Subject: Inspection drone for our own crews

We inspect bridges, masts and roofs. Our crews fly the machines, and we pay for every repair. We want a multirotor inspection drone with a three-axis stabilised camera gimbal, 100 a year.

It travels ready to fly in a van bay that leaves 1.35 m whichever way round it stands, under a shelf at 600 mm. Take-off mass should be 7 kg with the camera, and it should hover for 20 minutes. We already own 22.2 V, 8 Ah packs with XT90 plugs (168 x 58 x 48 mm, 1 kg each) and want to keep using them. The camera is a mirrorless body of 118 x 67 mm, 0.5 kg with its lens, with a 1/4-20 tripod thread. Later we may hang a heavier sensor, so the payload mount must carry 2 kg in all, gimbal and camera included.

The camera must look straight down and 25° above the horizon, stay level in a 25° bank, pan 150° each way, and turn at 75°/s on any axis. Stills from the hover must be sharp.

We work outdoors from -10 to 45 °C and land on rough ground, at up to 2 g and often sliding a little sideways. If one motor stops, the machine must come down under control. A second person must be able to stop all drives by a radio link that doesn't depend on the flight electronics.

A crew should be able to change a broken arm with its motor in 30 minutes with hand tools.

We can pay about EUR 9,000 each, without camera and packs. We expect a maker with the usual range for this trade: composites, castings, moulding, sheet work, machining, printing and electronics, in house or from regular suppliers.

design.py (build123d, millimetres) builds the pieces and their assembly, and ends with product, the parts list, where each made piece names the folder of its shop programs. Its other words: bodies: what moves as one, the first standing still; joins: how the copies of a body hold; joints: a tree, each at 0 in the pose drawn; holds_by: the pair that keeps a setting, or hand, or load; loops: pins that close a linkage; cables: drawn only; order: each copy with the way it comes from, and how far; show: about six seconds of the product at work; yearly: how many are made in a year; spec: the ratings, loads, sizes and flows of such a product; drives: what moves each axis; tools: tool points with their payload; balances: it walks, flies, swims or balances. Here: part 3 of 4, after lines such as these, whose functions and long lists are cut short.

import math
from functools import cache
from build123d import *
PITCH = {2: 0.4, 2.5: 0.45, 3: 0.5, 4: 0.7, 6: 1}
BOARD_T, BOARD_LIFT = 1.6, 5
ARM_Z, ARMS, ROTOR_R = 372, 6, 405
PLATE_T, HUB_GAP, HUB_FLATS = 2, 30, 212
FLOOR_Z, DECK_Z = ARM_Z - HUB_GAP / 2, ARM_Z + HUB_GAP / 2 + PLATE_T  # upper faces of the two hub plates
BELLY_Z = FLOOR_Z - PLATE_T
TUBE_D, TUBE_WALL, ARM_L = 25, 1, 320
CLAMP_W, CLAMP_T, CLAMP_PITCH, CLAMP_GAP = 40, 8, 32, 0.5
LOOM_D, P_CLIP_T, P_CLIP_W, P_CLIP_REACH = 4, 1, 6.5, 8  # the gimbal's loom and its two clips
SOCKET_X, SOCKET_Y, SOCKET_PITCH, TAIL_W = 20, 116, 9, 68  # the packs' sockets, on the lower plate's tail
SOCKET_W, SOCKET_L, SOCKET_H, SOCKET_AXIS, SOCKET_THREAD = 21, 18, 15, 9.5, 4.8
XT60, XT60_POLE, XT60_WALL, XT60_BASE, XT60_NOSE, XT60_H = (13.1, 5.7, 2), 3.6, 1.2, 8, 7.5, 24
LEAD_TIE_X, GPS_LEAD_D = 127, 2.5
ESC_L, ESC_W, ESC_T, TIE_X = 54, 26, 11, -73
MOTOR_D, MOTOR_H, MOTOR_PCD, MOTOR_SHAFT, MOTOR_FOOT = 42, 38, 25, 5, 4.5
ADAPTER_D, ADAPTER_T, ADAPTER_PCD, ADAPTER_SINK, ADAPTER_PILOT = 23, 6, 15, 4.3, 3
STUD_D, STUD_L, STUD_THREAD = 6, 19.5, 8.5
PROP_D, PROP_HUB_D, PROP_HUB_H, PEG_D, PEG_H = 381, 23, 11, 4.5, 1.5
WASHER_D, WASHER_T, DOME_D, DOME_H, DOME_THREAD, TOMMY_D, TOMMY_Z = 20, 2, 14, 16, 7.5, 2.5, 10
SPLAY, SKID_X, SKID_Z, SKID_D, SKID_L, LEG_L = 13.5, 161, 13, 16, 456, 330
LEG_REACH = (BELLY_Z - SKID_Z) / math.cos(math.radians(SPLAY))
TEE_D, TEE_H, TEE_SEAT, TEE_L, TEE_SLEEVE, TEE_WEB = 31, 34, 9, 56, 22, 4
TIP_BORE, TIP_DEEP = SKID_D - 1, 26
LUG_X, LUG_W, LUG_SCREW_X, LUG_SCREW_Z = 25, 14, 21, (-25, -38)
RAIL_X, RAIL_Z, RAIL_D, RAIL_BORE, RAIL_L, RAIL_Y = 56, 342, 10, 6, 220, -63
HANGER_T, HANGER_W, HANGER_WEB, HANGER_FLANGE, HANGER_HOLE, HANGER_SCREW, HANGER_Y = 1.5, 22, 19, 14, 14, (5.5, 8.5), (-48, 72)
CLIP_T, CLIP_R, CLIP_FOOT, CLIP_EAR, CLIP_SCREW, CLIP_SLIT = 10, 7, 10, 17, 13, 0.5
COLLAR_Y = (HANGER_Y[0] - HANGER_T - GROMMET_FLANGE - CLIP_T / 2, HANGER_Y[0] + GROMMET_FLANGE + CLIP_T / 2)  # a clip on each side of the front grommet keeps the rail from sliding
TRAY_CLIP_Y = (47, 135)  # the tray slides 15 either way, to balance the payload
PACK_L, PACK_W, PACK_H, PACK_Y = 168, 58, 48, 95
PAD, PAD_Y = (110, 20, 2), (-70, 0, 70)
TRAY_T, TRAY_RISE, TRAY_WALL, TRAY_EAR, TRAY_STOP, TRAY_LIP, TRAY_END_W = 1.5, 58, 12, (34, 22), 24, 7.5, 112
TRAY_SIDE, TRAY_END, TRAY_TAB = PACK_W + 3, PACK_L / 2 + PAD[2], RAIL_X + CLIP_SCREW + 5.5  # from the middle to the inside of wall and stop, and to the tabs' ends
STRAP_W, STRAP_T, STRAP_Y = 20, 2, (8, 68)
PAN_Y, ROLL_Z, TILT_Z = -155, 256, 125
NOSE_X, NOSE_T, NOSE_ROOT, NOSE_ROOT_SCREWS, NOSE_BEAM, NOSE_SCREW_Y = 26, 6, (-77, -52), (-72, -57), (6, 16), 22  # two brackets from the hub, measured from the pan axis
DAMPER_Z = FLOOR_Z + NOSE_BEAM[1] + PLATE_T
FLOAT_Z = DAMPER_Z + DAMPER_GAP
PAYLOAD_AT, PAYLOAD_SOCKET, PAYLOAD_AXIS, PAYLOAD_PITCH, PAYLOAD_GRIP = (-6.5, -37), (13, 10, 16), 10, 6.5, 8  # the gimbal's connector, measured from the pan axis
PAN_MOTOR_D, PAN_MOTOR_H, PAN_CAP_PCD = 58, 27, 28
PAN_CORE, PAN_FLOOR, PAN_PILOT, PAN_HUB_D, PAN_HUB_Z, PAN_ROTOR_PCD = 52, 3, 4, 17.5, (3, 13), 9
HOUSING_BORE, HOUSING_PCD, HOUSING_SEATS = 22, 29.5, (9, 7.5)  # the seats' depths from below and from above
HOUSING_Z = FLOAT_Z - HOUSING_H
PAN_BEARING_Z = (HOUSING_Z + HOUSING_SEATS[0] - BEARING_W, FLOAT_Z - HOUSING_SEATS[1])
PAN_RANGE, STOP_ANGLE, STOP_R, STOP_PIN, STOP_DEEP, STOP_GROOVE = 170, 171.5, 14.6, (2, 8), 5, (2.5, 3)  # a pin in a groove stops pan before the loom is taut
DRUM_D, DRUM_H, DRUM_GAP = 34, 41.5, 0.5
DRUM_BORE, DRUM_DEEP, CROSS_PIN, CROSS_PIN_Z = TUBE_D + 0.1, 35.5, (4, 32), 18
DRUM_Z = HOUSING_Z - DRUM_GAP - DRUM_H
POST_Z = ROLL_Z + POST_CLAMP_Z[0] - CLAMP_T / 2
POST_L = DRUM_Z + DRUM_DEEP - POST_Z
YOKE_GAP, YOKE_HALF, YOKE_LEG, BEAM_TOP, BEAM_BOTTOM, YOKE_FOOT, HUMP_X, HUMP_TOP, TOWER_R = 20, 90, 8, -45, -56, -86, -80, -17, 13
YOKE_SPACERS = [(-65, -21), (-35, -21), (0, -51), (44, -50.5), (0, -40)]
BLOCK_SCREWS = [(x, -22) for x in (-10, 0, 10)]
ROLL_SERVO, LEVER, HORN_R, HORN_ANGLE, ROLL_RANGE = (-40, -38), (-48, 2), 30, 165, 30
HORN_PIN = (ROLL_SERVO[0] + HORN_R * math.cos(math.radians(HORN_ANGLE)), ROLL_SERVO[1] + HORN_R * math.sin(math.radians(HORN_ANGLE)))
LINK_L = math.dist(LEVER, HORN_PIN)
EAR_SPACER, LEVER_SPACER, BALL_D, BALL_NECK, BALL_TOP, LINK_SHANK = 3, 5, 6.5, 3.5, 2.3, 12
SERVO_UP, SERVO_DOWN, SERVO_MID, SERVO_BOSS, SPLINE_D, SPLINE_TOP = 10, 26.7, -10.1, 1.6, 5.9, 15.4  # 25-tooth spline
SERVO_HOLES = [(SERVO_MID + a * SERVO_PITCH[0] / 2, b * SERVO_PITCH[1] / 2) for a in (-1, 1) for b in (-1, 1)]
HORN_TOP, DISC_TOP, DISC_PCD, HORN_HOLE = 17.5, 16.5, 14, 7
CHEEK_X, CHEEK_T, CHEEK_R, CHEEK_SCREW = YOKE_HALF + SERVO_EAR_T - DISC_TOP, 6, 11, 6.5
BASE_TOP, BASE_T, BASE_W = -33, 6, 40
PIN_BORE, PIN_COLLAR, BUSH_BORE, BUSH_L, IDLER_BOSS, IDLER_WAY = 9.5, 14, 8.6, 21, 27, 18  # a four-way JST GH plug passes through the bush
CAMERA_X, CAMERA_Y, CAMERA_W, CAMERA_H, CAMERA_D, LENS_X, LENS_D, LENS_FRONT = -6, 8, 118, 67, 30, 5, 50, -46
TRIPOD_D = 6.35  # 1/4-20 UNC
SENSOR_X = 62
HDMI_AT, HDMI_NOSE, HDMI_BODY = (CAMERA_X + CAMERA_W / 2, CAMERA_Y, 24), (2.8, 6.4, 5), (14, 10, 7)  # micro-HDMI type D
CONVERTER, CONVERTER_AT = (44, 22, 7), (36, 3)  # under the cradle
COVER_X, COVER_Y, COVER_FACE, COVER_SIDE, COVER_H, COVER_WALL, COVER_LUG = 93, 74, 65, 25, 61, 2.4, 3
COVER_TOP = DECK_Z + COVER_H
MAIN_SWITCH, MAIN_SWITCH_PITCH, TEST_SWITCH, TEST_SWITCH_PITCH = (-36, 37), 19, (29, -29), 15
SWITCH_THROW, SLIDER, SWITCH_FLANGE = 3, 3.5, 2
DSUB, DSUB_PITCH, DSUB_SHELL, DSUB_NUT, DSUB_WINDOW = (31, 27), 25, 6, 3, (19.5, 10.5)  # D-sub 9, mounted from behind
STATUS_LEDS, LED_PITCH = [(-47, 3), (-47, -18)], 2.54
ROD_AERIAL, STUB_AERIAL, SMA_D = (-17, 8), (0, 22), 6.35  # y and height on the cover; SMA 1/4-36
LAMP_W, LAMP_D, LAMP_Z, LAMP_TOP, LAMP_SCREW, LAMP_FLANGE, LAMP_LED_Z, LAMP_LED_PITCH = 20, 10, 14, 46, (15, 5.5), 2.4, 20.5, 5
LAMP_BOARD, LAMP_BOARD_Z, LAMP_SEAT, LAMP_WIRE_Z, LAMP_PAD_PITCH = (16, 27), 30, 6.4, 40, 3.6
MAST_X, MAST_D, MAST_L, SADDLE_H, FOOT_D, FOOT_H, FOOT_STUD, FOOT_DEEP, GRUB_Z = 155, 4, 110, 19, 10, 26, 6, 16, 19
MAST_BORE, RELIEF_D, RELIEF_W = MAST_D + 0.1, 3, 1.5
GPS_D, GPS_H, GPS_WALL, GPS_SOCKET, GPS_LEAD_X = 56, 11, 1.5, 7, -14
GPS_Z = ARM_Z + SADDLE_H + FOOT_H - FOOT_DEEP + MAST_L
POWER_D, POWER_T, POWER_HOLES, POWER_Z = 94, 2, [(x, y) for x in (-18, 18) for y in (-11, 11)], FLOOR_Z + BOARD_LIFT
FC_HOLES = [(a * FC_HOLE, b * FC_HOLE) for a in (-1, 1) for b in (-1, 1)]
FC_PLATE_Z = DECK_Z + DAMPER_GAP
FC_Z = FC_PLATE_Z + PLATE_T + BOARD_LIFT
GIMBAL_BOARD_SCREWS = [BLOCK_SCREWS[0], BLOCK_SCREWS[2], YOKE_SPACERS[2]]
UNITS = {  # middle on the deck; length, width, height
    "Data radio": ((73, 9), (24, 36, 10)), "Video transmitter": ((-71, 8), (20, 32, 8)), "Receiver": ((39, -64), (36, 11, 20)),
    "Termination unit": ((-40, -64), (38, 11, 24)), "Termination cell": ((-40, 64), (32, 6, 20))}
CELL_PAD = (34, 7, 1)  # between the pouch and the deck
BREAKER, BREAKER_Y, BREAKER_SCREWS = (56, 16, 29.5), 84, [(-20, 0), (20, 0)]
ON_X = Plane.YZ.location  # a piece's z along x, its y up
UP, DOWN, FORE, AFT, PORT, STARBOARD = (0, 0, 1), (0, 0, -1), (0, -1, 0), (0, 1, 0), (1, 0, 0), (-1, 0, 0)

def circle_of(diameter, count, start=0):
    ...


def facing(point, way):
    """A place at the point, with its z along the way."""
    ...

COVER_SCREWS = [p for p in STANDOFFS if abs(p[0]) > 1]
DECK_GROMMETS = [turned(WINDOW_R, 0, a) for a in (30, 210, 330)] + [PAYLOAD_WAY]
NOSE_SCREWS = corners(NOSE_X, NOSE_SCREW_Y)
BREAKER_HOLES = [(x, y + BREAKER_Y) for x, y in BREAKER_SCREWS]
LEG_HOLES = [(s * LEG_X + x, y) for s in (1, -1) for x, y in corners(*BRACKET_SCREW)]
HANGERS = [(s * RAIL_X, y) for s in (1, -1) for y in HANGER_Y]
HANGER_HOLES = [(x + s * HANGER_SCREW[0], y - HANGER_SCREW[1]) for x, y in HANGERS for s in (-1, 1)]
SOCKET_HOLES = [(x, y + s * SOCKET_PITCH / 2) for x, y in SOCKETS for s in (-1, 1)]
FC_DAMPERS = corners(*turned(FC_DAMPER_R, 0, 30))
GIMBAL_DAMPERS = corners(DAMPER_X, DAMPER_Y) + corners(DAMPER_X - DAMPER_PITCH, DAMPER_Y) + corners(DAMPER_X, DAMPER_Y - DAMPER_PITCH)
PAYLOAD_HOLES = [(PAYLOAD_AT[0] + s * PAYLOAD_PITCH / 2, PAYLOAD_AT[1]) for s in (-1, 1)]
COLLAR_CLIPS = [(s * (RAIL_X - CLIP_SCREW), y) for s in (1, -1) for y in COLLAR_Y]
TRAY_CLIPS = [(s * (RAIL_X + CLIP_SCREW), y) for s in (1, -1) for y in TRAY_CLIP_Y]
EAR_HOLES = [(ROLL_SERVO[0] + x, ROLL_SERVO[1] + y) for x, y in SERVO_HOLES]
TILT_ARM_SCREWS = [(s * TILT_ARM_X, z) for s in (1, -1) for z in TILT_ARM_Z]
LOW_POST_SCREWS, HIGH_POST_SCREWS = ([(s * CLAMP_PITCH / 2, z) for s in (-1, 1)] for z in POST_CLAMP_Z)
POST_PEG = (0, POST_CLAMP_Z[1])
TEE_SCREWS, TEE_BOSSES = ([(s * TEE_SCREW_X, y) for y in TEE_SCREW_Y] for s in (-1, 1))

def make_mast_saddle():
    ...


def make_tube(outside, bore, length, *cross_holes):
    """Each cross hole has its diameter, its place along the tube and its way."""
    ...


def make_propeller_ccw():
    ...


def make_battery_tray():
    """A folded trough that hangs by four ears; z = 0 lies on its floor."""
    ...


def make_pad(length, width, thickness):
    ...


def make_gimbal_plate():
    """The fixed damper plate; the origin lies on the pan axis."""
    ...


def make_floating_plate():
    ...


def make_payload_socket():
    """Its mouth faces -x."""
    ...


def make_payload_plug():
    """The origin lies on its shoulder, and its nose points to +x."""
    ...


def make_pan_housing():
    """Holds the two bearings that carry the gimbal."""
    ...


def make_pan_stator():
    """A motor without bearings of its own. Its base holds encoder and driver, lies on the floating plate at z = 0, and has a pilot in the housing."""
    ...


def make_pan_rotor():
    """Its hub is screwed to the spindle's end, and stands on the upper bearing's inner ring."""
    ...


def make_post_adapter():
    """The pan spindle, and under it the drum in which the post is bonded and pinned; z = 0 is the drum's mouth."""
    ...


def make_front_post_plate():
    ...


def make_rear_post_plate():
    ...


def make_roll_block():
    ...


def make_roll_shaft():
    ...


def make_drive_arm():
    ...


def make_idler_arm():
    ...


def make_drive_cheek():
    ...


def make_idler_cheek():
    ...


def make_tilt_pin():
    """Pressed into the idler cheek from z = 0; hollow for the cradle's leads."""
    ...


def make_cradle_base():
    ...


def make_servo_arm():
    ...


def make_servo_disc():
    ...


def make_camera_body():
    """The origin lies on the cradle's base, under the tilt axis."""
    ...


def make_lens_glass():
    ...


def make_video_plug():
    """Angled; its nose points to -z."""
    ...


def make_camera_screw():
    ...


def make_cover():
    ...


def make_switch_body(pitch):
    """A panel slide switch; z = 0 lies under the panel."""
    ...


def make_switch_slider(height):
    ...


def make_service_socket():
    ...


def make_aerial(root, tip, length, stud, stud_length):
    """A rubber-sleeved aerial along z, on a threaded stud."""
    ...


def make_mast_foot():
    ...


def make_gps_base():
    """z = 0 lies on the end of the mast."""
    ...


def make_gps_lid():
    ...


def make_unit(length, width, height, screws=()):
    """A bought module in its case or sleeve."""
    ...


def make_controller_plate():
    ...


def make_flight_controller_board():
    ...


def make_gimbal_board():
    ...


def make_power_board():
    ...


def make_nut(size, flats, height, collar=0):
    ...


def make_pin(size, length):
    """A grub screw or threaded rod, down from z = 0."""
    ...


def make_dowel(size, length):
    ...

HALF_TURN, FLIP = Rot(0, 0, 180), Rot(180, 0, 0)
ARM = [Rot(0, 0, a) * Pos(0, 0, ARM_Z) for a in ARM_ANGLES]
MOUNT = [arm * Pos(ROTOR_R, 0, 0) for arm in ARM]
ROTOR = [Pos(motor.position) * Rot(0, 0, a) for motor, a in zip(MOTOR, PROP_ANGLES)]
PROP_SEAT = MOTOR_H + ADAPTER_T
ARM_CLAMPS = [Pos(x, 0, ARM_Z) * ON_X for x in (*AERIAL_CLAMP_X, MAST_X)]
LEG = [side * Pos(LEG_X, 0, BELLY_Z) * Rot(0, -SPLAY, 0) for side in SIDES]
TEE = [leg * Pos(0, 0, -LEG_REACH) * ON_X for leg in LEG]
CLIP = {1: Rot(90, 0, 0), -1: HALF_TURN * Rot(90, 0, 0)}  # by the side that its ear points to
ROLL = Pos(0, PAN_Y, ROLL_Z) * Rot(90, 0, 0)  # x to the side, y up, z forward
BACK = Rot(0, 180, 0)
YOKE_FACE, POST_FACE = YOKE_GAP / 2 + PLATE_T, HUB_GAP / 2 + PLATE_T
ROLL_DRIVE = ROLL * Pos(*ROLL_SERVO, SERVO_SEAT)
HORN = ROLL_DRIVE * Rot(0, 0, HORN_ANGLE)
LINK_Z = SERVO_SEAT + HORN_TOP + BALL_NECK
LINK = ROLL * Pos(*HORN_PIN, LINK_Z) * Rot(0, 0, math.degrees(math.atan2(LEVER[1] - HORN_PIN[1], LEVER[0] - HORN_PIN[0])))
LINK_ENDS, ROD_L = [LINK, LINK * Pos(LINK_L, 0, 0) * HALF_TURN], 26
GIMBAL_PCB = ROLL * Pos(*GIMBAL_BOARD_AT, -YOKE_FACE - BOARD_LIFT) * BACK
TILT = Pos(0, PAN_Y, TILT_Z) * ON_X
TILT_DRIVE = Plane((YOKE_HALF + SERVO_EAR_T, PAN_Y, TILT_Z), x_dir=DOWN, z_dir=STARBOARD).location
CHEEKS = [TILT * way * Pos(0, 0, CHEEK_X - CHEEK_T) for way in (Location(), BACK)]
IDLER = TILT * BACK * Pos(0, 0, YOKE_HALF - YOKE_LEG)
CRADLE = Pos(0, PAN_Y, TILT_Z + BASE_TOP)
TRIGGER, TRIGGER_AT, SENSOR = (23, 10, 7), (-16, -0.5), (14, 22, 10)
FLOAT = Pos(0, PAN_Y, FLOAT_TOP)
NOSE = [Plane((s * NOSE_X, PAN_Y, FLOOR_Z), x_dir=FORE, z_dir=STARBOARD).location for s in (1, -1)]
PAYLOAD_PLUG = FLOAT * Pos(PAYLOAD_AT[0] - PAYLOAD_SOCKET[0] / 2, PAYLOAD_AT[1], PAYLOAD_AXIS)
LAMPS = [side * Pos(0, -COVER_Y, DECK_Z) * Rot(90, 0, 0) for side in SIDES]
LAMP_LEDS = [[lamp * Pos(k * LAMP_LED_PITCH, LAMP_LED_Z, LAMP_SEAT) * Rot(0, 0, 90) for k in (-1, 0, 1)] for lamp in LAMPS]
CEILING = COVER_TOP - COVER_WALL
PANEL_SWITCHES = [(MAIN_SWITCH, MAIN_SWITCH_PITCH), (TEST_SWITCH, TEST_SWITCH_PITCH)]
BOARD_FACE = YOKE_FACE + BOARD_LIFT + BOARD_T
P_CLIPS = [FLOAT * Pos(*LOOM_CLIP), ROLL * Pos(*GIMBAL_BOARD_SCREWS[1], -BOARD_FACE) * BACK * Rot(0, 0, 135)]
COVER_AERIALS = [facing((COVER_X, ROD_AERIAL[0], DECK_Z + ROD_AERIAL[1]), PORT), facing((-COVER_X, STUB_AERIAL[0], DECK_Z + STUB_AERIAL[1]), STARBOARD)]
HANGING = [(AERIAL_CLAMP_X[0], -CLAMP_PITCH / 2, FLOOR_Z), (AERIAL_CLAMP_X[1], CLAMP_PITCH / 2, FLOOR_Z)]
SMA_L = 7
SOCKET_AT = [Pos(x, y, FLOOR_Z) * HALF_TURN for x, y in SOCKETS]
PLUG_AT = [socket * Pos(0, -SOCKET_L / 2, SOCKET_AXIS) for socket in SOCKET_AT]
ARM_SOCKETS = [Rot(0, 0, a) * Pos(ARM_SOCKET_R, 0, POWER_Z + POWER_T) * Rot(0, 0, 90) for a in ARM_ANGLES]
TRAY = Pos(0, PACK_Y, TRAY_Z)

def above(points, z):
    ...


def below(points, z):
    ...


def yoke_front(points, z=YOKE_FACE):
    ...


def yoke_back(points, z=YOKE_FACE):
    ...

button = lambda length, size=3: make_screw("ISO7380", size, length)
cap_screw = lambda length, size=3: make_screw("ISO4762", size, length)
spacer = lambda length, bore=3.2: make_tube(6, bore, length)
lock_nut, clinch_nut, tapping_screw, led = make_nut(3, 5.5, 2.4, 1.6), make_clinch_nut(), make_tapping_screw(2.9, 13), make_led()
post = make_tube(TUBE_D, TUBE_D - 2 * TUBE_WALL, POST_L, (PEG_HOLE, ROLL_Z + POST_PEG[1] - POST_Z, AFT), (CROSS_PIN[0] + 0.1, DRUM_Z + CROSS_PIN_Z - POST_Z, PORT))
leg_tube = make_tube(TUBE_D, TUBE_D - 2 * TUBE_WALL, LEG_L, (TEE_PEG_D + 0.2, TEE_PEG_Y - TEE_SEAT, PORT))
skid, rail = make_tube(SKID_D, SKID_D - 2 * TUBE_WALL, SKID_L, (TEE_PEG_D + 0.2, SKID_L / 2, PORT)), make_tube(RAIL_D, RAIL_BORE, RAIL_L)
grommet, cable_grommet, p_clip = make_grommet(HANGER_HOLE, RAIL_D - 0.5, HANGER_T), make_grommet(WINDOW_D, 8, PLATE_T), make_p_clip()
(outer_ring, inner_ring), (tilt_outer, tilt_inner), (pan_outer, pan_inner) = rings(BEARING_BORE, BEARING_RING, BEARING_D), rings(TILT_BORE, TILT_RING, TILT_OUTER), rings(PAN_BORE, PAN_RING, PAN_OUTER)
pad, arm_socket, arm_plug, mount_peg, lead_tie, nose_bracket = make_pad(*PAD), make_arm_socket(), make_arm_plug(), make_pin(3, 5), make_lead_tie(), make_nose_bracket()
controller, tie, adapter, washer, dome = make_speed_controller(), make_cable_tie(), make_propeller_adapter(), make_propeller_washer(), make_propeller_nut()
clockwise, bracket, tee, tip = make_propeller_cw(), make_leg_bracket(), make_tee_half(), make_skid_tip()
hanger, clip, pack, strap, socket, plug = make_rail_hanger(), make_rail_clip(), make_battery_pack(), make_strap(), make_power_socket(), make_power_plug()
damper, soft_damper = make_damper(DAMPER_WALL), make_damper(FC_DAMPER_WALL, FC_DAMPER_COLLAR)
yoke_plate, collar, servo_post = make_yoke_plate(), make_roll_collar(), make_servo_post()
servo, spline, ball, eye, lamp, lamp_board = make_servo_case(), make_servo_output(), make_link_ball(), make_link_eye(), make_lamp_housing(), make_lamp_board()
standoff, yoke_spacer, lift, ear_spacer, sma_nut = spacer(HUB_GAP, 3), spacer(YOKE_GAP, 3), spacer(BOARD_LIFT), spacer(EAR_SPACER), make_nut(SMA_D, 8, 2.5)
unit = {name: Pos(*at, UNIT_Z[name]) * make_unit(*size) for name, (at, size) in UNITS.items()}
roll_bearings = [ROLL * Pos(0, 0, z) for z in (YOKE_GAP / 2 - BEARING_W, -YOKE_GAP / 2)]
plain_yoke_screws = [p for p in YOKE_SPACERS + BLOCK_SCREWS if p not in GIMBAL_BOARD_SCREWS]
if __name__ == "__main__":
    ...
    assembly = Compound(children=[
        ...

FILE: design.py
        *[p * Pos(TIE_X, 0, 0) * ON_X * tie for p in MOUNT],  # Cable tie
        *[Pos(s * LEAD_TIE_X, 0, ARM_Z) * ON_X * lead_tie for s in (1, -1)],  # Lead tie
        *[p * Pos(0, 0, MOTOR_H) * adapter for p in ROTOR[::2]],  # Propeller adapter
        *[p * Pos(0, 0, MOTOR_H) * adapter for p in ROTOR[1::2]],  # Left-hand propeller adapter
        *[p * q * cap_screw(6, 2.5) for p in ROTOR for q in above(circle_of(ADAPTER_PCD, 4), PROP_SEAT - ADAPTER_SINK)],  # Adapter screw
        *[p * Pos(0, 0, PROP_SEAT) * make_propeller_ccw() for p in ROTOR[::2]],  # Propeller CCW
        *[p * Pos(0, 0, PROP_SEAT) * clockwise for p in ROTOR[1::2]],  # Propeller CW
        *[p * Pos(0, 0, PROP_SEAT + PROP_HUB_H) * washer for p in ROTOR],  # Propeller washer
        *[p * Pos(0, 0, PROP_SEAT + PROP_HUB_H + WASHER_T) * dome for p in ROTOR[::2]],  # Propeller nut
        *[p * Pos(0, 0, PROP_SEAT + PROP_HUB_H + WASHER_T) * dome for p in ROTOR[1::2]],  # Left-hand propeller nut
        *[p * bracket for p in LEG],  # Leg bracket
        *[p * button(10) for p in above(LEG_HOLES, FLOOR_Z)],  # Bracket screw
        *[p * facing((LUG_SCREW_X, -LUG_W / 2, z), FORE) * button(14) for p in LEG for z in LUG_SCREW_Z],  # Leg screw
        *[p * Pos(0, 0, TEE_SEAT - LEG_REACH) * leg_tube for p in LEG],  # Leg tube
        *[p * way * tee for p in TEE for way in (Location(), BACK)],  # Tee half
        *[p * way * q * tapping_screw for p in TEE for way in (Location(), BACK) for q in above(TEE_SCREWS, TEE_WEB)],  # Tee screw
        *[p * Rot(0, 90, 0) * Pos(0, 0, -SKID_L / 2) * skid for p in TEE],  # Skid tube
        *[facing((s * SKID_X, TIP_DEEP - SKID_L / 2, SKID_Z), FORE) * tip for s in (1, -1)],  # Front skid tip
        *[facing((s * SKID_X, SKID_L / 2 - TIP_DEEP, SKID_Z), AFT) * tip for s in (1, -1)],  # Rear skid tip
        *[p * hanger for p in above(HANGERS, BELLY_Z)],  # Rail hanger
        *[p * clinch_nut for p in below(HANGER_HOLES, BELLY_Z - HANGER_T)],  # Clinch nut
        *[p * button(6) for p in above(HANGER_HOLES, FLOOR_Z)],  # Hanger screw
        *[facing((x, y, RAIL_Z), AFT) * grommet for x, y in HANGERS],  # Rail grommet
        *[facing((s * RAIL_X, RAIL_Y, RAIL_Z), AFT) * rail for s in (1, -1)],  # Payload rail
        *[Pos(s * RAIL_X, y, RAIL_Z) * CLIP[s if y in TRAY_CLIP_Y else -s] * clip for s in (1, -1) for y in COLLAR_Y + TRAY_CLIP_Y],  # Rail clip
        *[p * button(16) for p in below(COLLAR_CLIPS, RAIL_Z - CLIP_FOOT)],  # Collar screw
        TRAY * make_battery_tray(),  # Battery tray-1
        *[p * button(18) for p in below(TRAY_CLIPS, RAIL_Z - CLIP_FOOT - TRAY_T)],  # Tray screw
        *[TRAY * p * pad for p in [Pos(0, y) for y in PAD_Y] + [Pos(0, -TRAY_END, TRAY_STOP - PAD[1] / 2) * Rot(-90, 0, 0)]],  # Battery pad
        *[TRAY * Pos(s * PACK_W / 2, 0, PAD[2]) * pack for s in (-1, 1)],  # Battery pack
        *[TRAY * Pos(0, y) * strap for y in STRAP_Y],  # Battery strap
        *[p * socket for p in SOCKET_AT],  # Battery socket
        *[p * button(6) for p in below(SOCKET_HOLES, BELLY_Z)],  # Socket screw
        *[p * plug for p in PLUG_AT],  # Battery plug
        Pos(0, 0, POWER_Z) * make_power_board(),  # Power board-1
        *[p * arm_socket for p in ARM_SOCKETS],  # Arm socket
        *[p * Pos(0, 0, XT60_BASE) * arm_plug for p in ARM_SOCKETS],  # Arm plug
        Pos(0, 0, FC_Z) * make_flight_controller_board(),  # Flight controller board-1
        *[p * lift for p in above(POWER_HOLES, FLOOR_Z) + above(FC_HOLES, FC_Z - BOARD_LIFT) + yoke_back(GIMBAL_BOARD_SCREWS)],  # Board spacer
        *[p * button(14) for p in below(POWER_HOLES, BELLY_Z) + below(FC_HOLES, FC_PLATE_Z) + yoke_back(GIMBAL_BOARD_SCREWS[::2], BOARD_FACE)],  # Board screw
        *[p * lock_nut for p in above(POWER_HOLES, POWER_Z + POWER_T) + above(FC_HOLES, FC_Z + BOARD_T)],  # Board nut
        Pos(0, 0, FC_PLATE_Z) * make_controller_plate(),  # Controller plate-1
        *[p * soft_damper for p in above(FC_DAMPERS, DECK_Z)],  # Controller damper
        Pos(0, BREAKER_Y, FLOOR_Z) * make_unit(*BREAKER, BREAKER_SCREWS),  # Termination switch-1
        *[p * button(6) for p in below(BREAKER_HOLES, BELLY_Z)],  # Termination switch screw
        *[p * cable_grommet for p in above(DECK_GROMMETS, DECK_Z)],  # Cable grommet
        unit["Data radio"],  # Data radio-1
        unit["Video transmitter"],  # Video transmitter-1
        unit["Receiver"],  # Receiver-1
        unit["Termination unit"],  # Termination unit-1
        unit["Termination cell"],  # Termination cell-1
        Pos(*UNITS["Termination cell"][0], DECK_Z) * make_pad(*CELL_PAD),  # Cell pad-1
        Pos(0, 0, DECK_Z) * make_cover(),  # Cover-1
        *[p * button(12) for p in above(COVER_SCREWS, DECK_Z + COVER_LUG)],  # Cover screw
        Pos(*MAIN_SWITCH, CEILING) * make_switch_body(MAIN_SWITCH_PITCH),  # Arming switch-1
        Pos(*MAIN_SWITCH, CEILING) * make_switch_slider(COVER_WALL + 5),  # Arming switch slider-1
        Pos(*TEST_SWITCH, CEILING) * make_switch_body(TEST_SWITCH_PITCH),  # Termination power switch-1
        Pos(*TEST_SWITCH, CEILING) * make_switch_slider(COVER_WALL + 1),  # Termination power switch slider-1
        Pos(*DSUB, CEILING) * make_service_socket(),  # Service socket-1
        *[Pos(x + s * pitch / 2, y, COVER_TOP) * cap_screw(5, 2) for (x, y), pitch in PANEL_SWITCHES for s in (-1, 1)],  # Panel screw
        *[Pos(DSUB[0] + s * DSUB_PITCH / 2, DSUB[1], COVER_TOP) * button(6) for s in (-1, 1)],  # Service socket screw
        *[p * led for p in above(STATUS_LEDS, CEILING - 1)],  # Status LED
        *[p * lamp for p in LAMPS],  # Lamp housing
        *[p * Pos(0, LAMP_BOARD_Z, LAMP_SEAT - BOARD_T) * lamp_board for p in LAMPS],  # Lamp board
        *[p * led for p in LAMP_LEDS[0]],  # Nose LED
        *[p * led for p in LAMP_LEDS[1]],  # Tail LED
        *[p * Pos(s * LAMP_SCREW[0], LAMP_SCREW[1], LAMP_FLANGE) * button(10) for p in LAMPS for s in (-1, 1)],  # Lamp screw
        *[p * Pos(s * LAMP_SCREW[0], LAMP_SCREW[1], -COVER_WALL) * FLIP * lock_nut for p in LAMPS for s in (-1, 1)],  # Lamp nut
        COVER_AERIALS[0] * make_aerial(10, 5, 197, SMA_D, SMA_L),  # Data aerial-1
        COVER_AERIALS[1] * make_aerial(7.5, 7.5, 38, SMA_D, SMA_L),  # Video aerial-1
        *[p * Pos(0, 0, -COVER_WALL) * FLIP * sma_nut for p in COVER_AERIALS],  # Aerial nut
        facing(HANGING[0], DOWN) * make_aerial(9, 8, 30, 3, 4.5),  # Control aerial-1
        facing(HANGING[1], DOWN) * make_aerial(9, 8, 78, 3, 4.5),  # Termination aerial-1
        ARM_CLAMPS[2] * make_mast_saddle(),  # Mast saddle-1
        *[p * facing((s * CLAMP_PITCH / 2, HUB_GAP / 2, 0), AFT) * button(20) for p in ARM_CLAMPS for s in (-1, 1)],  # Arm clamp screw
        Pos(MAST_X, 0, ARM_Z + SADDLE_H) * make_mast_foot(),  # Mast foot-1
        facing((MAST_X, MAST_D / 2 + 3, ARM_Z + SADDLE_H + GRUB_Z), AFT) * make_pin(3, 3),  # Mast grub screw-1
        Pos(MAST_X, 0, GPS_Z - MAST_L) * make_tube(MAST_D, 0, MAST_L),  # GPS mast-1
        Pos(MAST_X, 0, GPS_Z) * make_gps_base(),  # GPS base-1
        Pos(MAST_X, 0, GPS_Z + GPS_WALL) * make_unit(34, 26, 6.5),  # GPS module-1
        Pos(MAST_X, 0, GPS_Z) * make_gps_lid(),  # GPS lid-1
        *[p * nose_bracket for p in NOSE],  # Nose bracket
        Pos(0, PAN_Y, DAMPER_Z) * make_gimbal_plate(),  # Gimbal plate-1
        *[Pos(0, PAN_Y) * p * clinch_nut for p in above(NOSE_SCREWS, DAMPER_Z)],  # Clinch nut
        *[Pos(0, PAN_Y) * p * button(14) for p in below(NOSE_SCREWS, FLOOR_Z + NOSE_BEAM[0])],  # Gimbal plate screw
        *[Pos(0, PAN_Y) * p * damper for p in above(GIMBAL_DAMPERS, DAMPER_Z)],  # Gimbal damper
        Pos(0, PAN_Y, FLOAT_Z) * make_floating_plate(),  # Floating plate-1
        FLOAT * Pos(*PAYLOAD_AT) * make_payload_socket(),  # Payload socket-1
        *[FLOAT * p * button(6) for p in below(PAYLOAD_HOLES, -PLATE_T)],  # Payload socket screw
        PAYLOAD_PLUG * make_payload_plug(),  # Payload plug-1
        Pos(0, PAN_Y, HOUSING_Z) * make_pan_housing(),  # Pan housing-1
        *[Pos(0, PAN_Y, z) * pan_outer for z in PAN_BEARING_Z],  # Pan bearing outer ring
        *[Pos(0, PAN_Y, z) * pan_inner for z in PAN_BEARING_Z],  # Pan bearing inner ring
        *[FLOAT * p * button(10, 2.5) for p in above(circle_of(HOUSING_PCD, 4), PAN_FLOOR)],  # Housing screw
        FLOAT * make_pan_stator(),  # Pan motor stator-1
        FLOAT * make_pan_rotor(),  # Pan motor rotor-1
        *[FLOAT * p * button(4) for p in above(circle_of(PAN_CAP_PCD, 2), PAN_MOTOR_H)],  # Pan motor screw
        Pos(0, PAN_Y, DRUM_Z) * make_post_adapter(),  # Post adapter-1
        *[FLOAT * p * cap_screw(16, 2.5) for p in above(circle_of(PAN_ROTOR_PCD, 4, 45), PAN_HUB_Z[1])],  # Post adapter screw

        Pos(0, PAN_Y - STOP_R, DRUM_Z + DRUM_H - STOP_DEEP) * make_dowel(*STOP_PIN),  # Pan stop pin-1
        facing((-CROSS_PIN[1] / 2, PAN_Y, DRUM_Z + CROSS_PIN_Z), PORT) * make_dowel(*CROSS_PIN),  # Cross pin-1
        Pos(0, PAN_Y, POST_Z) * post,  # Gimbal post-1
        ROLL * Pos(0, 0, HUB_GAP / 2) * make_front_post_plate(),  # Front post plate-1
        ROLL * Pos(0, 0, -POST_FACE) * make_rear_post_plate(),  # Rear post plate-1
        *[p * cap_screw(20) for p in yoke_front(HIGH_POST_SCREWS, HUB_GAP / 2)],  # Post screw
        *[p * button(25) for p in yoke_front(LOW_POST_SCREWS, POST_FACE)],  # Post clamp screw
        *[p * button(8) for p in yoke_back(LOW_POST_SCREWS + HIGH_POST_SCREWS + [POST_PEG], POST_FACE)],  # Post plate screw
        ROLL * make_roll_shaft(),  # Roll shaft-1
        *[p * button(8) for p in yoke_front([(0, 0)], POST_FACE) + yoke_back([(0, 0)], POST_FACE)],  # Roll shaft screw
        *[p * collar for p in yoke_front([(0, 0)], YOKE_GAP / 2) + yoke_back([(0, 0)], YOKE_GAP / 2)],  # Roll collar
        *[p * outer_ring for p in roll_bearings],  # Gimbal bearing outer ring
        *[p * inner_ring for p in roll_bearings],  # Gimbal bearing inner ring
        IDLER * tilt_outer,  # Tilt bearing outer ring-1
        IDLER * tilt_inner,  # Tilt bearing inner ring-1
        ROLL * make_roll_block(),  # Roll block-1
        *[ROLL * Pos(0, 0, z) * yoke_plate for z in (YOKE_GAP / 2, -YOKE_FACE)],  # Yoke plate
        *[p * yoke_spacer for p in yoke_front(YOKE_SPACERS, -YOKE_GAP / 2)],  # Yoke spacer
        *[p * button(8) for p in yoke_front(YOKE_SPACERS + BLOCK_SCREWS) + yoke_back(plain_yoke_screws + EAR_HOLES)],  # Yoke screw
        *[p * button(8) for p in yoke_front(TILT_ARM_SCREWS) + yoke_back(TILT_ARM_SCREWS)],  # Tilt arm screw
        *[ROLL * Pos(x, ROLL_SERVO[1], -YOKE_GAP / 2) * servo_post for x, _ in EAR_HOLES[::2]],  # Servo post
        *[p * ear_spacer for p in yoke_front(EAR_HOLES, YOKE_GAP / 2 - EAR_SPACER)],  # Servo spacer
        *[p * button(14) for p in yoke_front(EAR_HOLES)],  # Roll servo screw
        ROLL_DRIVE * servo,  # Roll servo case-1
        HORN * spline,  # Roll servo output-1
        HORN * make_servo_arm(),  # Servo arm-1
        HORN * Pos(0, 0, HORN_TOP) * button(6),  # Horn screw-1
        *[p * ball for p in yoke_front([HORN_PIN, LEVER], LINK_Z)],  # Link ball
        *[p * eye for p in LINK_ENDS],  # Link eye
        LINK * Pos((LINK_L + ROD_L) / 2, 0, 0) * ON_X * make_pin(2, ROD_L),  # Pushrod-1
        *[p * Pos(LINK_SHANK, 0, 0) * ON_X * make_nut(2, 4, 1.6) for p in LINK_ENDS],  # Pushrod nut
        ROLL * Pos(*HORN_PIN, LINK_Z + BALL_TOP) * button(10),  # Link screw-1
        ROLL * Pos(*LEVER, HUB_GAP / 2) * BACK * button(18),  # Lever screw-1
        ROLL * Pos(*LEVER, POST_FACE) * spacer(LEVER_SPACER),  # Lever spacer-1
        ROLL * Pos(*LEVER, LINK_Z + BALL_TOP) * lock_nut,  # Lever nut-1
        GIMBAL_PCB * make_gimbal_board(),  # Gimbal board-1
        *[p * p_clip for p in P_CLIPS],  # Loom clip
        P_CLIPS[0] * Pos(0, 0, 2 * P_CLIP_T) * button(10),  # Loom clip screw-1
        P_CLIPS[0] * Pos(0, 0, -PLATE_T) * FLIP * lock_nut,  # Loom clip nut-1
        P_CLIPS[1] * Pos(0, 0, 2 * P_CLIP_T) * button(16),  # Yoke clip screw-1
        TILT * Pos(0, 0, YOKE_HALF) * make_drive_arm(),  # Drive arm-1
        TILT * Pos(0, 0, YOKE_LEG - YOKE_HALF) * make_idler_arm(),  # Idler arm-1
        TILT_DRIVE * servo,  # Tilt servo case-1
        TILT_DRIVE * spline,  # Tilt servo output-1
        *[TILT_DRIVE * p * button(10) for p in below(SERVO_HOLES, 0)],  # Tilt servo screw
        TILT_DRIVE * make_servo_disc(),  # Servo disc-1
        TILT_DRIVE * Pos(0, 0, DISC_TOP) * button(6),  # Horn screw-2
        CHEEKS[0] * make_drive_cheek(),  # Drive cheek-1
        CHEEKS[1] * make_idler_cheek(),  # Idler cheek-1
        *[CHEEKS[0] * p * button(10) for p in below(circle_of(DISC_PCD, 4, 45), 0)],  # Disc screw
        *[p * Pos(s * CHEEK_SCREW, BASE_TOP - BASE_T / 2, CHEEK_T) * button(12) for p in CHEEKS for s in (-1, 1)],  # Cheek screw
        CHEEKS[1] * make_tilt_pin(),  # Tilt pin-1
        CHEEKS[1] * make_tube(PIN_BORE + 0.1, BUSH_BORE, BUSH_L),  # Cable bush-1
        CRADLE * make_cradle_base(),  # Cradle base-1
        CRADLE * Pos(SENSOR_X, 0, 0) * make_unit(*SENSOR),  # Cradle sensor-1
        CRADLE * make_camera_body(),  # Camera body-1
        CRADLE * facing((LENS_X, LENS_FRONT + 6, -BASE_TOP), FORE) * make_lens_glass(),  # Camera lens glass-1
        CRADLE * facing((LENS_X, LENS_FRONT, -BASE_TOP), FORE) * make_tube(LENS_D - 6, LENS_D - 10, 1),  # Camera lens ring-1
        CRADLE * Pos(LENS_X, CAMERA_Y, -BASE_T) * FLIP * make_camera_screw(),  # Camera screw-1
        CRADLE * Pos(*TRIGGER_AT, CAMERA_H) * make_unit(*TRIGGER),  # Shutter trigger-1
        CRADLE * Pos(*CONVERTER_AT, -BASE_T) * FLIP * make_unit(*CONVERTER),  # Video converter-1
        CRADLE * Pos(*HDMI_AT) * ON_X * make_video_plug(),  # Video plug-1
    ])


# ---- The product


def some(name, *numbers):
    return [f"{name}-{k}" for k in numbers]


def span(name, first, last):
    return some(name, *range(first, last + 1))


def one(*names):
    return [f"{name}-1" for name in names]


def made(name, material, finish, **more):
    return {"folder": name.lower().replace(" ", "_").replace("-", "_"), "material": material, "finish": finish, **more}


def bought(name, material, finish, grams, **more):
    return {"bought": name, "material": material, "finish": finish, "grams": grams, **more}


def thread(size, start, end, male=False, pitch=None):
    return {"male": male, "d": size, "pitch": pitch or PITCH[size], "from": list(start), "to": list(end)}


def threads_down(size, points, top, depth):
    return [thread(size, (x, y, top), (x, y, top - depth)) for x, y in points]


LAMINATE, ALLOY, HARD_ALLOY, BLACK, CARBON = "phenolic laminate", "aluminium 6061-T6", "aluminium 7075-T6", "black anodised", "#1c1c1e plastic"
MOTOR_NAME = "brushless outrunner motor 3520, 400 KV, 22.2 V, 25 A, sensorless, N42SH magnets, shaft 5"
SERVO_NAME = "hobby servo standard 60 g, digital, 270 deg, 2 N m, 6 V, 2 A stalled, with potentiometer"
PAN_NAME = "frameless brushless gimbal motor 5213 with encoder and driver, 22.2 V, 1.5 A, 0.1 N m per root watt"
CAMERA_NAME = "mirrorless camera, 24 megapixels, with 16-50 mm lens and its own battery"
SMA, UNC = 25.4 / 36, 25.4 / 20
MOTOR_FIXED, MOTOR_TURNING = ("Motor base", "Motor stator", "Motor winding", "Motor lead sleeve"), ("Motor bell", "Motor magnets", "Motor shaft", "Motor circlip")
SCREWS = {  # a screw without a lock nut takes medium threadlocker in a metal thread, or a nylon patch where it passes through the ASA cover
    "ISO7380 M3x4": ("Pan motor screw",),
    "ISO7380 M3x6": ("Motor screw", "Hanger screw", "Socket screw", "Horn screw", "Termination switch screw", "Service socket screw", "Payload socket screw"),
    "ISO7380 M3x8": ("Belly screw", "Deck screw", "Motor plate screw", "Post plate screw", "Roll shaft screw", "Yoke screw", "Tilt arm screw"),
    "ISO7380 M3x10": ("Bracket screw", "Lamp screw", "Link screw", "Tilt servo screw", "Disc screw", "Loom clip screw"),
    "ISO7380 M3x12": ("Cover screw", "Cheek screw"),
    "ISO7380 M3x14": ("Leg screw", "Board screw", "Roll servo screw", "Gimbal plate screw"),
    "ISO7380 M3x16": ("Yoke clip screw", "Collar screw"),
    "ISO7380 M3x18": ("Lever screw", "Tray screw"),
    "ISO7380 M3x20": ("Arm clamp screw",),
    "ISO7380 M3x25": ("Clamp screw", "Post clamp screw"),
    "ISO7380 M2.5x10": ("Housing screw",),
    "ISO4762 M3x12": ("Cap screw",), "ISO4762 M3x20": ("Post screw",), "ISO4762 M2.5x6": ("Adapter screw",), "ISO4762 M2.5x16": ("Post adapter screw",), "ISO4762 M2x5": ("Panel screw",),
    "TAPPING 2.9x13": ("Tee screw",), "ISO10511 M3": ("Board nut", "Lamp nut", "Lever nut", "Loom clip nut"), "ISO4032 M2": ("Pushrod nut",), "CLINCH M3": ("Clinch nut",),
    "ISO4026 M3x3": ("Mast grub screw",), "ISO4026 M3x5": ("Mount peg",), f"ROD M2x{ROD_L}": ("Pushrod",), "ISO2338 2x8": ("Pan stop pin",), "ISO2338 4x32": ("Cross pin",),
    **{f"BEARING {size}": (f"{place} bearing outer ring", f"{place} bearing inner ring") for size, place in ((686, "Gimbal"), (6801, "Tilt"), (6802, "Pan"))}}
STAINLESS, BRIGHT = {"material": "stainless steel 304", "finish": "stainless steel"}, ("Pan motor", "Post", "Roll", "Yoke", "Tilt arm", "Tilt servo", "Link", "Lever", "Horn", "Disc", "Cheek")
stud_top = ADAPTER_T + STUD_L

pieces = {
    **{name: made(name, HARD_ALLOY, BLACK) for name in ("Lower hub plate", "Front post plate")},
    **{name: made(name, ALLOY, BLACK) for name in ("Upper hub plate", "Motor plate", "Gimbal plate", "Floating plate", "Rear post plate", "Yoke plate")},
    "Controller plate": made("Controller plate", LAMINATE, CARBON),
    **{name: made(name, ALLOY, BLACK) for name in ("Tapped clamp", "Plain clamp", "Motor mount", "Mount cap", "Leg bracket", "Rail clip", "Nose bracket", "Pan housing", "Post adapter",
                                                   "Roll block", "Servo post", "Drive arm", "Idler arm", "Cradle base")},
    "Front motor mount": made("Motor mount", ALLOY, "#f0640f anodised"),
    "Front mount cap": made("Mount cap", ALLOY, "#f0640f anodised"),
    **{name: made(name, ALLOY, "aluminium") for name in ("Drive cheek", "Idler cheek")},
    "Mast saddle": made("Mast saddle", ALLOY, BLACK, threads=[thread(4, (0, SADDLE_H, 0), (0, TUBE_D / 2, 0))]),
    "Mast foot": made("Mast foot", HARD_ALLOY, "aluminium", threads=[thread(4, (0, 0, -RELIEF_W), (0, 0, -FOOT_STUD), True)]),
    # Each stud has the hand that its rotor's starting torque tightens, and a nylon patch; a listed thread has no hand
    **{name: made(name, HARD_ALLOY, "aluminium", threads=[thread(STUD_D, (0, 0, stud_top), (0, 0, stud_top - STUD_THREAD), True)]) for name in ("Propeller adapter", "Left-hand propeller adapter")},
    "Propeller washer": made("Propeller washer", HARD_ALLOY, "aluminium"),
    **{name: made(name, HARD_ALLOY, "aluminium", threads=[thread(STUD_D, (0, 0, 0), (0, 0, DOME_THREAD))]) for name in ("Propeller nut", "Left-hand propeller nut")},
    **{name: made(name, "PA6-GF30", "#c4c3c0 plastic") for name in ("Propeller CCW", "Propeller CW")},
    "Tee half": made("Tee half", "PA6-GF30", "black plastic"),
    "Front skid tip": made("Skid tip", "silicone", "#f5220f rubber"),
    "Rear skid tip": made("Skid tip", "silicone", "black rubber"),
    **{name: made(name, "aluminium 5052-H32", BLACK) for name in ("Rail hanger", "Battery tray")},
    **{name: made(name, "stainless steel 303", "stainless steel") for name in ("Roll shaft", "Roll collar", "Tilt pin")},
    "Cover": made("Cover", "ASA", "#2f3038 plastic"),
    "Lamp housing": made("Lamp housing", "ASA", "black plastic"),
    **{name: made(name, "resin", "black paint") for name in ("GPS base", "GPS lid")},
    **{name: made(name, "FR4", "green") for name in ("Power board", "Flight controller board", "Gimbal board", "Lamp board")},
    **{name: {"bought": size, **(STAINLESS if name.startswith(BRIGHT) else {})} for size, names in SCREWS.items() for name in names},
    "Arm tube": bought(f"carbon fibre tube 25 x 23 x {ARM_L}, cross-drilled", "carbon fibre", CARBON, 37),
    "Leg tube": bought(f"carbon fibre tube 25 x 23 x {LEG_L}, cross-drilled", "carbon fibre", CARBON, 39),
    "Gimbal post": bought(f"carbon fibre tube 25 x 23 x {POST_L:g}, cross-drilled", "carbon fibre", CARBON, 8),
    "Skid tube": bought(f"carbon fibre tube 16 x 14 x {SKID_L}, cross-drilled", "carbon fibre", CARBON, 33),
    "Payload rail": bought(f"carbon fibre tube 10 x 6 x {RAIL_L}, roll-wrapped", "carbon fibre", CARBON, 17),
    "GPS mast": bought(f"carbon fibre rod 4 x {MAST_L}", "carbon fibre", CARBON, 2),
    "Hub standoff": bought("aluminium round spacer M3 x 30, threaded, outside 6", "aluminium", BLACK, 1.8, threads=threads_down(3, [(0, 0)], HUB_GAP, HUB_GAP)),
    "Yoke spacer": bought("aluminium round spacer M3 x 20, threaded, outside 6", "aluminium", BLACK, 1.2, threads=threads_down(3, [(0, 0)], YOKE_GAP, YOKE_GAP)),
    **{name: bought(f"aluminium round spacer M3 x {length}, plain, outside 6", "aluminium", "aluminium", round(0.055 * length, 2))
       for name, length in (("Board spacer", BOARD_LIFT), ("Servo spacer", EAR_SPACER), ("Lever spacer", LEVER_SPACER))},
    "Motor base": bought(MOTOR_NAME, "aluminium", BLACK, 18, threads=threads_down(3, circle_of(MOTOR_PCD, 4, 45), MOTOR_FOOT, MOTOR_FOOT)),
    "Motor stator": bought(MOTOR_NAME, "silicon steel", "steel", 68),
    "Motor winding": bought(MOTOR_NAME, "copper", "copper", 38),
    "Motor lead sleeve": bought(MOTOR_NAME, "silicone", "black rubber", 0.15),
    "Motor bell": bought(MOTOR_NAME, "aluminium and steel", BLACK, 48, threads=threads_down(2.5, circle_of(ADAPTER_PCD, 4), MOTOR_H, 6)),
    "Motor magnets": bought(MOTOR_NAME, "neodymium", "nickel", 18),
    "Motor shaft": bought(MOTOR_NAME, "steel", "steel", 6),
    "Motor circlip": bought(MOTOR_NAME, "spring steel", "blackened steel", 0.1),
    "Motor bearing outer ring": bought(MOTOR_NAME, "bearing steel", "steel", 1.2),
    "Motor bearing inner ring": bought(MOTOR_NAME, "bearing steel", "steel", 0.6),
    "Speed controller": bought("brushless speed controller 40 A, 25.2 V, opto, freewheeling, settable top speed, sleeved, with bullet plugs", "circuit board in heat-shrink sleeve", "black plastic", 32),
    "Cable tie": bought("cable tie 3.6 x 200, nylon, 180 N", "pa66", "black plastic", 0.7, flexible=True),
    "Lead tie": bought("cable tie 2.5 x 160, nylon, 80 N", "pa66", "black plastic", 0.45, flexible=True),
    "Rail grommet": bought("rubber grommet for a 14 mm hole, 14 x 9.5, 1.5 mm panel", "rubber", "black rubber", 1.1, flexible=True),
    "Cable grommet": bought("rubber grommet for a 12 mm hole, 12 x 8, 2 mm panel", "rubber", "black rubber", 0.95, flexible=True),
    "Loom clip": bought("nylon P-clip 4 mm, 6.5 wide, M3, black", "pa6", "black plastic", 0.3, flexible=True),
    "Battery pack": bought("lithium polymer battery pack 6S, 22.2 V, 8 Ah, 15C, with balance lead and thermistor", "lithium polymer", "#1b2150 plastic", 1000),
    "Battery strap": bought("hook-and-loop battery strap 20 x 450, with buckle", "fabric", "black fabric", 8, flexible=True),
    "Battery pad": bought("self-adhesive anti-slip pad 110 x 20 x 2", "rubber", "black rubber", 5),
    "Battery socket": bought("XT90 male socket with mounting foot, 90 A, 120 A peak", "nylon", "black plastic", 12,
                             threads=threads_down(3, [(0, s * SOCKET_PITCH / 2) for s in (-1, 1)], SOCKET_THREAD, SOCKET_THREAD)),
    "Battery plug": bought("XT90 female plug with grip, 90 A, 120 A peak", "nylon", "#efe3b0 plastic", 9),
    "Arm socket": bought("XT60 female socket for boards, upright, 30 A, 60 A peak", "nylon", "#efe3b0 plastic", 3),
    "Arm plug": bought("XT60 male plug, 30 A, 60 A peak", "nylon", "#efe3b0 plastic", 3.5),
    "Payload socket": bought("latching connector, 12 ways, 3 A each, socket with foot", "nylon", "#efe3b0 plastic", 3,
                             threads=threads_down(3, [(s * PAYLOAD_PITCH / 2, 0) for s in (-1, 1)], SOCKET_THREAD, SOCKET_THREAD)),
    "Payload plug": bought("latching connector, 12 ways, 3 A each, plug", "nylon", "#efe3b0 plastic", 2),
    "Termination switch": bought("solid-state switch for two packs, 30 V, 200 A, each input with ideal diode, soft start and 160 A electronic fuse, with current sensor", "aluminium", BLACK, 55,
                                 threads=threads_down(3, BREAKER_SCREWS, 5, 5)),
    "Termination unit": bought("flight termination receiver module 433 MHz, 3.7 V, with band filter, 5 V cell charger with thermistor input, status and parachute outputs", "plastic", "#b03020 plastic", 15),
    "Termination cell": bought("lithium polymer pouch cell 602030, 3.7 V, 300 mAh, with protection board and thermistor", "lithium polymer", "aluminium", 8),
    "Cell pad": bought("double-sided foam tape 34 x 7 x 1", "foam", "black rubber", 0.1),
    "Data radio": bought("telemetry radio module 868 MHz, 5 V, 0.5 W", "aluminium", "aluminium", 16),
    "Video transmitter": bought("video transmitter module 5.8 GHz, 12 V, 1.5 W", "aluminium", "aluminium", 10),
    "Receiver": bought("radio control receiver module 2.4 GHz, 5 V, PPM", "plastic", "black plastic", 10),
    "GPS module": bought("GPS receiver and compass module, 5 V, with 25 mm patch aerial", "ceramic on circuit board", "#c8b090 plastic", 16),
    "Cradle sensor": bought("inertial sensor module, 6 axes, I2C, 3.3 V, cased", "plastic", "black plastic", 5),
    "Shutter trigger": bought("infrared shutter trigger module, 4.8 to 6 V", "plastic", "#e8203a plastic", 2),
    "Video converter": bought("HDMI to composite video converter, 12 V, 1.5 W, with 5 V outlet for a shutter trigger", "circuit board in heat-shrink sleeve", "black plastic", 12),
    "Video plug": bought("micro-HDMI plug, angled, on ribbon lead", "plastic", "black plastic", 2),
    "Controller damper": bought("soft silicone damper 15 x 21, wall 0.5, for 2 mm plates, 30 Shore", "silicone", "#2050b0 rubber", 1.5, flexible=True),
    "Gimbal damper": bought("silicone damper ball 15 x 21, for 2 mm plates, 60 Shore, 350 g", "silicone", "black rubber", 1.5, flexible=True),
    **{name + part: bought(f"panel slide switch, holes {pitch} apart, 30 V, 0.5 A", *look, threads=threads_down(2, [(s * pitch / 2, 0) for s in (-1, 1)], 0, SWITCH_FLANGE) * (not part))
       for name, pitch in (("Arming switch", MAIN_SWITCH_PITCH), ("Termination power switch", TEST_SWITCH_PITCH))
       for part, look in (("", ("steel", "blackened steel", 2.5)), (" slider", ("nylon", "white plastic", 0.3)))},
    "Service socket": bought("D-sub 9 panel socket with M3 flange nuts", "steel", "zinc steel", 6, threads=threads_down(3, [(s * DSUB_PITCH / 2, 0) for s in (-1, 1)], 0, DSUB_NUT)),
    **{name: {"bought": "LED 3", "finish": finish} for name, finish in (("Status LED", "#0c3018 plastic"), ("Nose LED", "white plastic"), ("Tail LED", "red plastic"))},
    **{name: bought(kind, "rubber-sleeved wire", "black plastic", grams, threads=[thread(SMA_D, (0, 0, 0), (0, 0, -SMA_L), True, SMA)])
       for name, kind, grams in (("Data aerial", "half-wave whip aerial 868 MHz on SMA bulkhead", 18), ("Video aerial", "stub aerial 5.8 GHz on SMA bulkhead", 6))},
    **{name: bought(kind, "rubber-sleeved wire", "black plastic", grams, threads=[thread(3, (0, 0, 0), (0, 0, -4.5), True)])
       for name, kind, grams in (("Termination aerial", "helical aerial 433 MHz on M3 stud", 7), ("Control aerial", "quarter-wave aerial 2.4 GHz on M3 stud", 4))},
    "Aerial nut": bought("SMA panel nut 1/4-36", "brass", "brass", 0.5, threads=[thread(SMA_D, (0, 0, 0), (0, 0, 2.5), pitch=SMA)]),
    "Pan motor stator": bought(PAN_NAME, "silicon steel, copper and aluminium", BLACK, 115),
    "Pan motor rotor": bought(PAN_NAME, "aluminium, steel and neodymium", BLACK, 65, threads=threads_down(3, circle_of(PAN_CAP_PCD, 2), PAN_MOTOR_H, 4.2)),
    **{f"{axis} servo case": bought(SERVO_NAME, "pa6, glass-filled", "black plastic", 58.8) for axis in ("Roll", "Tilt")},
    **{f"{axis} servo output": bought(SERVO_NAME, "brass", "brass", 1.2, threads=threads_down(3, [(0, 0)], SPLINE_TOP, 6)) for axis in ("Roll", "Tilt")},
    "Servo arm": bought("servo horn 25T, single arm 35 mm, aluminium", "aluminium", "#d8182c anodised", 4, threads=threads_down(3, [(HORN_R, 0)], HORN_TOP, 4)),
    "Servo disc": bought("servo horn 25T, disc 20 mm, aluminium", "aluminium", "aluminium", 3, threads=threads_down(3, circle_of(DISC_PCD, 4, 45), DISC_TOP, 4.4)),
    "Cable bush": bought(f"PTFE sleeve 9.6 x 8.6 x {BUSH_L}", "ptfe", "white plastic", 0.6),
    "Link ball": bought("ball link M2, bore 3", "brass", "nickel", 0.8),
    "Link eye": bought("ball link M2, bore 3", "nylon", "black plastic", 0.3, threads=[thread(2, (LINK_SHANK, 0, 0), (LINK_SHANK - 7, 0, 0))]),
    "Camera body": bought(CAMERA_NAME, "magnesium and plastic", "#18181b plastic", 452, threads=[thread(TRIPOD_D, (LENS_X, CAMERA_Y, 0), (LENS_X, CAMERA_Y, 6), pitch=UNC)]),
    "Camera lens glass": bought(CAMERA_NAME, "glass", "clear", 6),
    "Camera lens ring": bought(CAMERA_NAME, "aluminium", "chrome", 2),
    "Camera screw": bought("camera screw 1/4-20 x 10.5, slotted", "stainless steel", "stainless steel", 5, threads=[thread(TRIPOD_D, (0, 0, 0), (0, 0, -BASE_T - 4.5), True, UNC)]),
}

ROTOR_NAMES = ["left rotor", "rear left rotor", "rear right rotor", "right rotor", "front right rotor", "front left rotor"]
MOUNTS, CAPS = span("Motor mount", 1, 4) + span("Front motor mount", 1, 2), span("Mount cap", 1, 4) + span("Front mount cap", 1, 2)
PROPELLERS = [f"Propeller {'CW' if k % 2 else 'CCW'}-{k // 2 + 1}" for k in range(ARMS)]
ADAPTERS, DOMES = ([f"{'Left-hand propeller' if k % 2 else 'Propeller'} {part}-{k // 2 + 1}" for k in range(ARMS)] for part in ("adapter", "nut"))
SWITCHES = {"Arming switch": MAIN_SWITCH, "Termination power switch": TEST_SWITCH}
CAMERA = one("Camera body", "Camera lens glass", "Camera lens ring")
bearing = lambda k, place="Gimbal": [f"{place} bearing outer ring-{k}", f"{place} bearing inner ring-{k}"]
four = lambda name, k: span(name, 4 * k - 3, 4 * k)
two = lambda name, k: span(name, 2 * k - 1, 2 * k)
motor_turning = lambda k: [f"{name}-{k}" for name in MOTOR_TURNING] + two("Motor bearing inner ring", k)

bodies = {
    "frame": one("Lower hub plate"),
    **{name: motor_turning(k) + four("Adapter screw", k) + [ADAPTERS[k - 1], PROPELLERS[k - 1], f"Propeller washer-{k}", DOMES[k - 1]] for k, name in enumerate(ROTOR_NAMES, 1)},
    "post": one("Pan motor rotor", "Post adapter", "Pan stop pin", "Cross pin", "Gimbal post", "Front post plate", "Rear post plate", "Roll shaft", "Lever screw", "Lever spacer", "Lever nut") + ["Link ball-2"]
    + four("Post adapter screw", 1) + two("Post screw", 1) + two("Post clamp screw", 1) + span("Post plate screw", 1, 5) + two("Roll shaft screw", 1) + two("Roll collar", 1)
    + some("Tapped clamp", 16, 17) + some("Plain clamp", 15, 16) + two("Gimbal bearing inner ring", 1) + two("Pan bearing inner ring", 1) + two("Pan motor screw", 1),
    "yoke": one("Roll block", "Roll servo case", "Tilt servo case", "Drive arm", "Idler arm", "Tilt bearing outer ring", "Gimbal board") + two("Yoke plate", 1) + span("Yoke spacer", 1, 5) + span("Yoke screw", 1, 17)
    + span("Tilt arm screw", 1, 8) + two("Servo post", 1) + four("Servo spacer", 1) + four("Roll servo screw", 1) + four("Tilt servo screw", 1)
    + span("Board spacer", 9, 11) + span("Board screw", 9, 10) + ["Loom clip-2", "Yoke clip screw-1"] + two("Gimbal bearing outer ring", 1),
    "servo arm": one("Roll servo output", "Servo arm", "Horn screw", "Link screw", "Link ball"),
    **{name.lower(): one(name + " slider") for name in SWITCHES},
    "pushrod": one("Pushrod") + two("Link eye", 1) + two("Pushrod nut", 1),
    "cradle": one("Tilt servo output", "Servo disc", "Drive cheek", "Idler cheek", "Tilt pin", "Cable bush", "Cradle base", "Cradle sensor", "Camera screw", "Shutter trigger") + CAMERA
    + one("Tilt bearing inner ring", "Video converter", "Video plug") + ["Horn screw-2"] + four("Disc screw", 1) + four("Cheek screw", 1),
}

joins = [
    *[[f"{half} clamp-{n}", f"Arm tube-{k}", "clamp"] for k in range(1, ARMS + 1) for n in (2 * k - 1, 2 * k) for half in ("Tapped", "Plain")],
    *[[half, f"Arm tube-{k}", "clamp"] for half, k in (("Tapped clamp-13", 1), ("Plain clamp-13", 1), ("Tapped clamp-14", 4), ("Plain clamp-14", 4), ("Tapped clamp-15", 1), ("Mast saddle-1", 1))],
    *[[half, "Gimbal post-1", "clamp"] for half in some("Tapped clamp", 16, 17) + some("Plain clamp", 15, 16)],
    *[[half, f"Arm tube-{k + 1}", "clamp"] for k in range(ARMS) for half in (MOUNTS[k], CAPS[k])],
    *[[f"Speed controller-{k + 1}", MOUNTS[k], "glue"] for k in range(ARMS)],  # foam tape
    *[[f"Cable tie-{k}", f"{name}-{k}", "tie"] for k in range(1, ARMS + 1) for name in ("Arm tube", "Speed controller")],
    ["Lead tie-1", "Arm tube-1", "tie"], ["Lead tie-2", "Arm tube-4", "tie"],
    *[[f"Leg bracket-{k}", f"Leg tube-{k}", "clamp"] for k in (1, 2)],
    *[[half, f"{name} tube-{k}", "clamp"] for k in (1, 2) for half in two("Tee half", k) for name in ("Leg", "Skid")],
    *[[f"{end} skid tip-{k}", f"Skid tube-{k}", "press"] for k in (1, 2) for end in ("Front", "Rear")],
    *[[nut, f"Rail hanger-{k}", "press"] for k in range(1, 5) for nut in two("Clinch nut", k)],
    *[[nut, "Gimbal plate-1", "press"] for nut in four("Clinch nut", 3)],
    *[[f"Rail grommet-{k}", f"Rail hanger-{k}", "snap"] for k in range(1, 5)],
    *[[grommet, f"Payload rail-{k}", "press"] for k in (1, 2) for grommet in two("Rail grommet", k)],
    *[[clip, f"Payload rail-{k}", "clamp"] for k in (1, 2) for clip in four("Rail clip", k)],
    *[[pad, "Battery tray-1", "glue"] for pad in four("Battery pad", 1)],
    *[[strap, held, "tie"] for strap in two("Battery strap", 1) for held in two("Battery pack", 1) + one("Battery tray")],
    *[[socket, "Power board-1", "solder"] for socket in span("Arm socket", 1, ARMS)],
    # Plugs are held by their sprung contacts, and pulled by hand
    *[[f"{name} plug-{k}", f"{name} socket-{k}", "press"] for name, count in (("Battery", 2), ("Arm", ARMS), ("Payload", 1)) for k in range(1, count + 1)],
    ["Video plug-1", "Camera body-1", "press"],
    *[[grommet, "Upper hub plate-1", "snap"] for grommet in four("Cable grommet", 1)],
    *[[damper, plate, "snap"] for damper in four("Controller damper", 1) for plate in one("Upper hub plate", "Controller plate")],
    *[[damper, plate, "snap"] for damper in span("Gimbal damper", 1, len(GIMBAL_DAMPERS)) for plate in one("Gimbal plate", "Floating plate")],
    *[[name, "Cell pad-1" if name == "Termination cell-1" else "Upper hub plate-1", "glue"] for name in one(*UNITS, "Cell pad")],  # foam tape, drawn under the cell only
    *[[name, "Cover-1", "glue"] for name in two("Status LED", 1)],
    *[[f"Lamp board-{k}", f"Lamp housing-{k}", "glue"] for k in (1, 2)],
    *[[name, f"Lamp board-{k}", "solder"] for k, end in enumerate(("Nose", "Tail"), 1) for name in span(f"{end} LED", 1, 3)],
    *[[name, "GPS base-1", "glue"] for name in one("GPS mast", "GPS module", "GPS lid")],
    ["Gimbal post-1", "Post adapter-1", "glue"],
    *[[pin, "Post adapter-1", "press"] for pin in one("Pan stop pin", "Cross pin")],
    *[join for place, count, seat, shaft in (("Pan", 2, "Pan housing", "Post adapter"), ("Gimbal", 2, "Roll block", "Roll shaft"), ("Tilt", 1, "Idler arm", "Tilt pin")) for k in range(1, count + 1)
      for join in ([bearing(k, place)[0], f"{seat}-1", "press"], [bearing(k, place)[1], f"{shaft}-1", "glue"])],  # retaining compound
    ["Tilt pin-1", "Idler cheek-1", "press"],
    *[[name, "Cradle base-1", "glue"] for name in one("Cradle sensor", "Video converter")],  # foam tape
    ["Shutter trigger-1", "Camera body-1", "glue"],  # foam tape
    *[[name, "Camera body-1", "glue"] for name in CAMERA[1:]],  # they come fixed in the bought lens
    ["Cable bush-1", "Tilt pin-1", "press"],
]


def put(copies, way=UP, travel=30):
    return {"put": [copies] if isinstance(copies, str) else copies, "from": list(way), "travel": travel}


def start(copies):
    return {"put": [copies] if isinstance(copies, str) else copies}


def group(name, way, travel, *steps):
    """Built aside, then put in as one."""
    return [{"group": name, "steps": list(steps)}, put(f"@{name}", way, travel)]


def way_of(place, *way):
    return [round(v, 6) for v in (place * Pos(*way)).position - place.position]


def arm_steps(k):
    inward = way_of(ARM[k - 1], -1, 0, 0)
    motor = [f"{name}-{k}" for name in MOTOR_FIXED] + two("Motor bearing outer ring", k) + motor_turning(k)
    return group(
        f"arm {k}", UP, 40, start(MOUNTS[k - 1]), put(f"Arm tube-{k}", inward, 40), put(f"Mount peg-{k}", DOWN, 10), put(CAPS[k - 1]), put(four("Cap screw", k)),
        *group(f"motor {k}", UP, 20, start(motor), put(f"Motor plate-{k}", DOWN), put(four("Motor screw", k), DOWN)), put(four("Motor plate screw", k), UP, 45),
        put(ADAPTERS[k - 1]), put(four("Adapter screw", k)), put(f"Speed controller-{k}", DOWN), {"put": [f"Cable tie-{k}"], "in_place": "tied"})


def rail_steps(k):
    clips = four("Rail clip", k)
    hangers = [group(f"hanger {n}", way, 110, start(f"Rail hanger-{n}"), put(two("Clinch nut", n), DOWN, 25), put(f"Rail grommet-{n}", AFT, 10)) for n, way in ((2 * k - 1, FORE), (2 * k, AFT))]
    return [*group(f"rail {k}", DOWN, 40, start(f"Payload rail-{k}"), put(clips[1], FORE, 40), put(clips[2], AFT, 125), *hangers[0], *hangers[1], put(clips[0], FORE), put(clips[3], AFT, 40),
                   put(two("Collar screw", k), DOWN)), put(four("Hanger screw", k))]
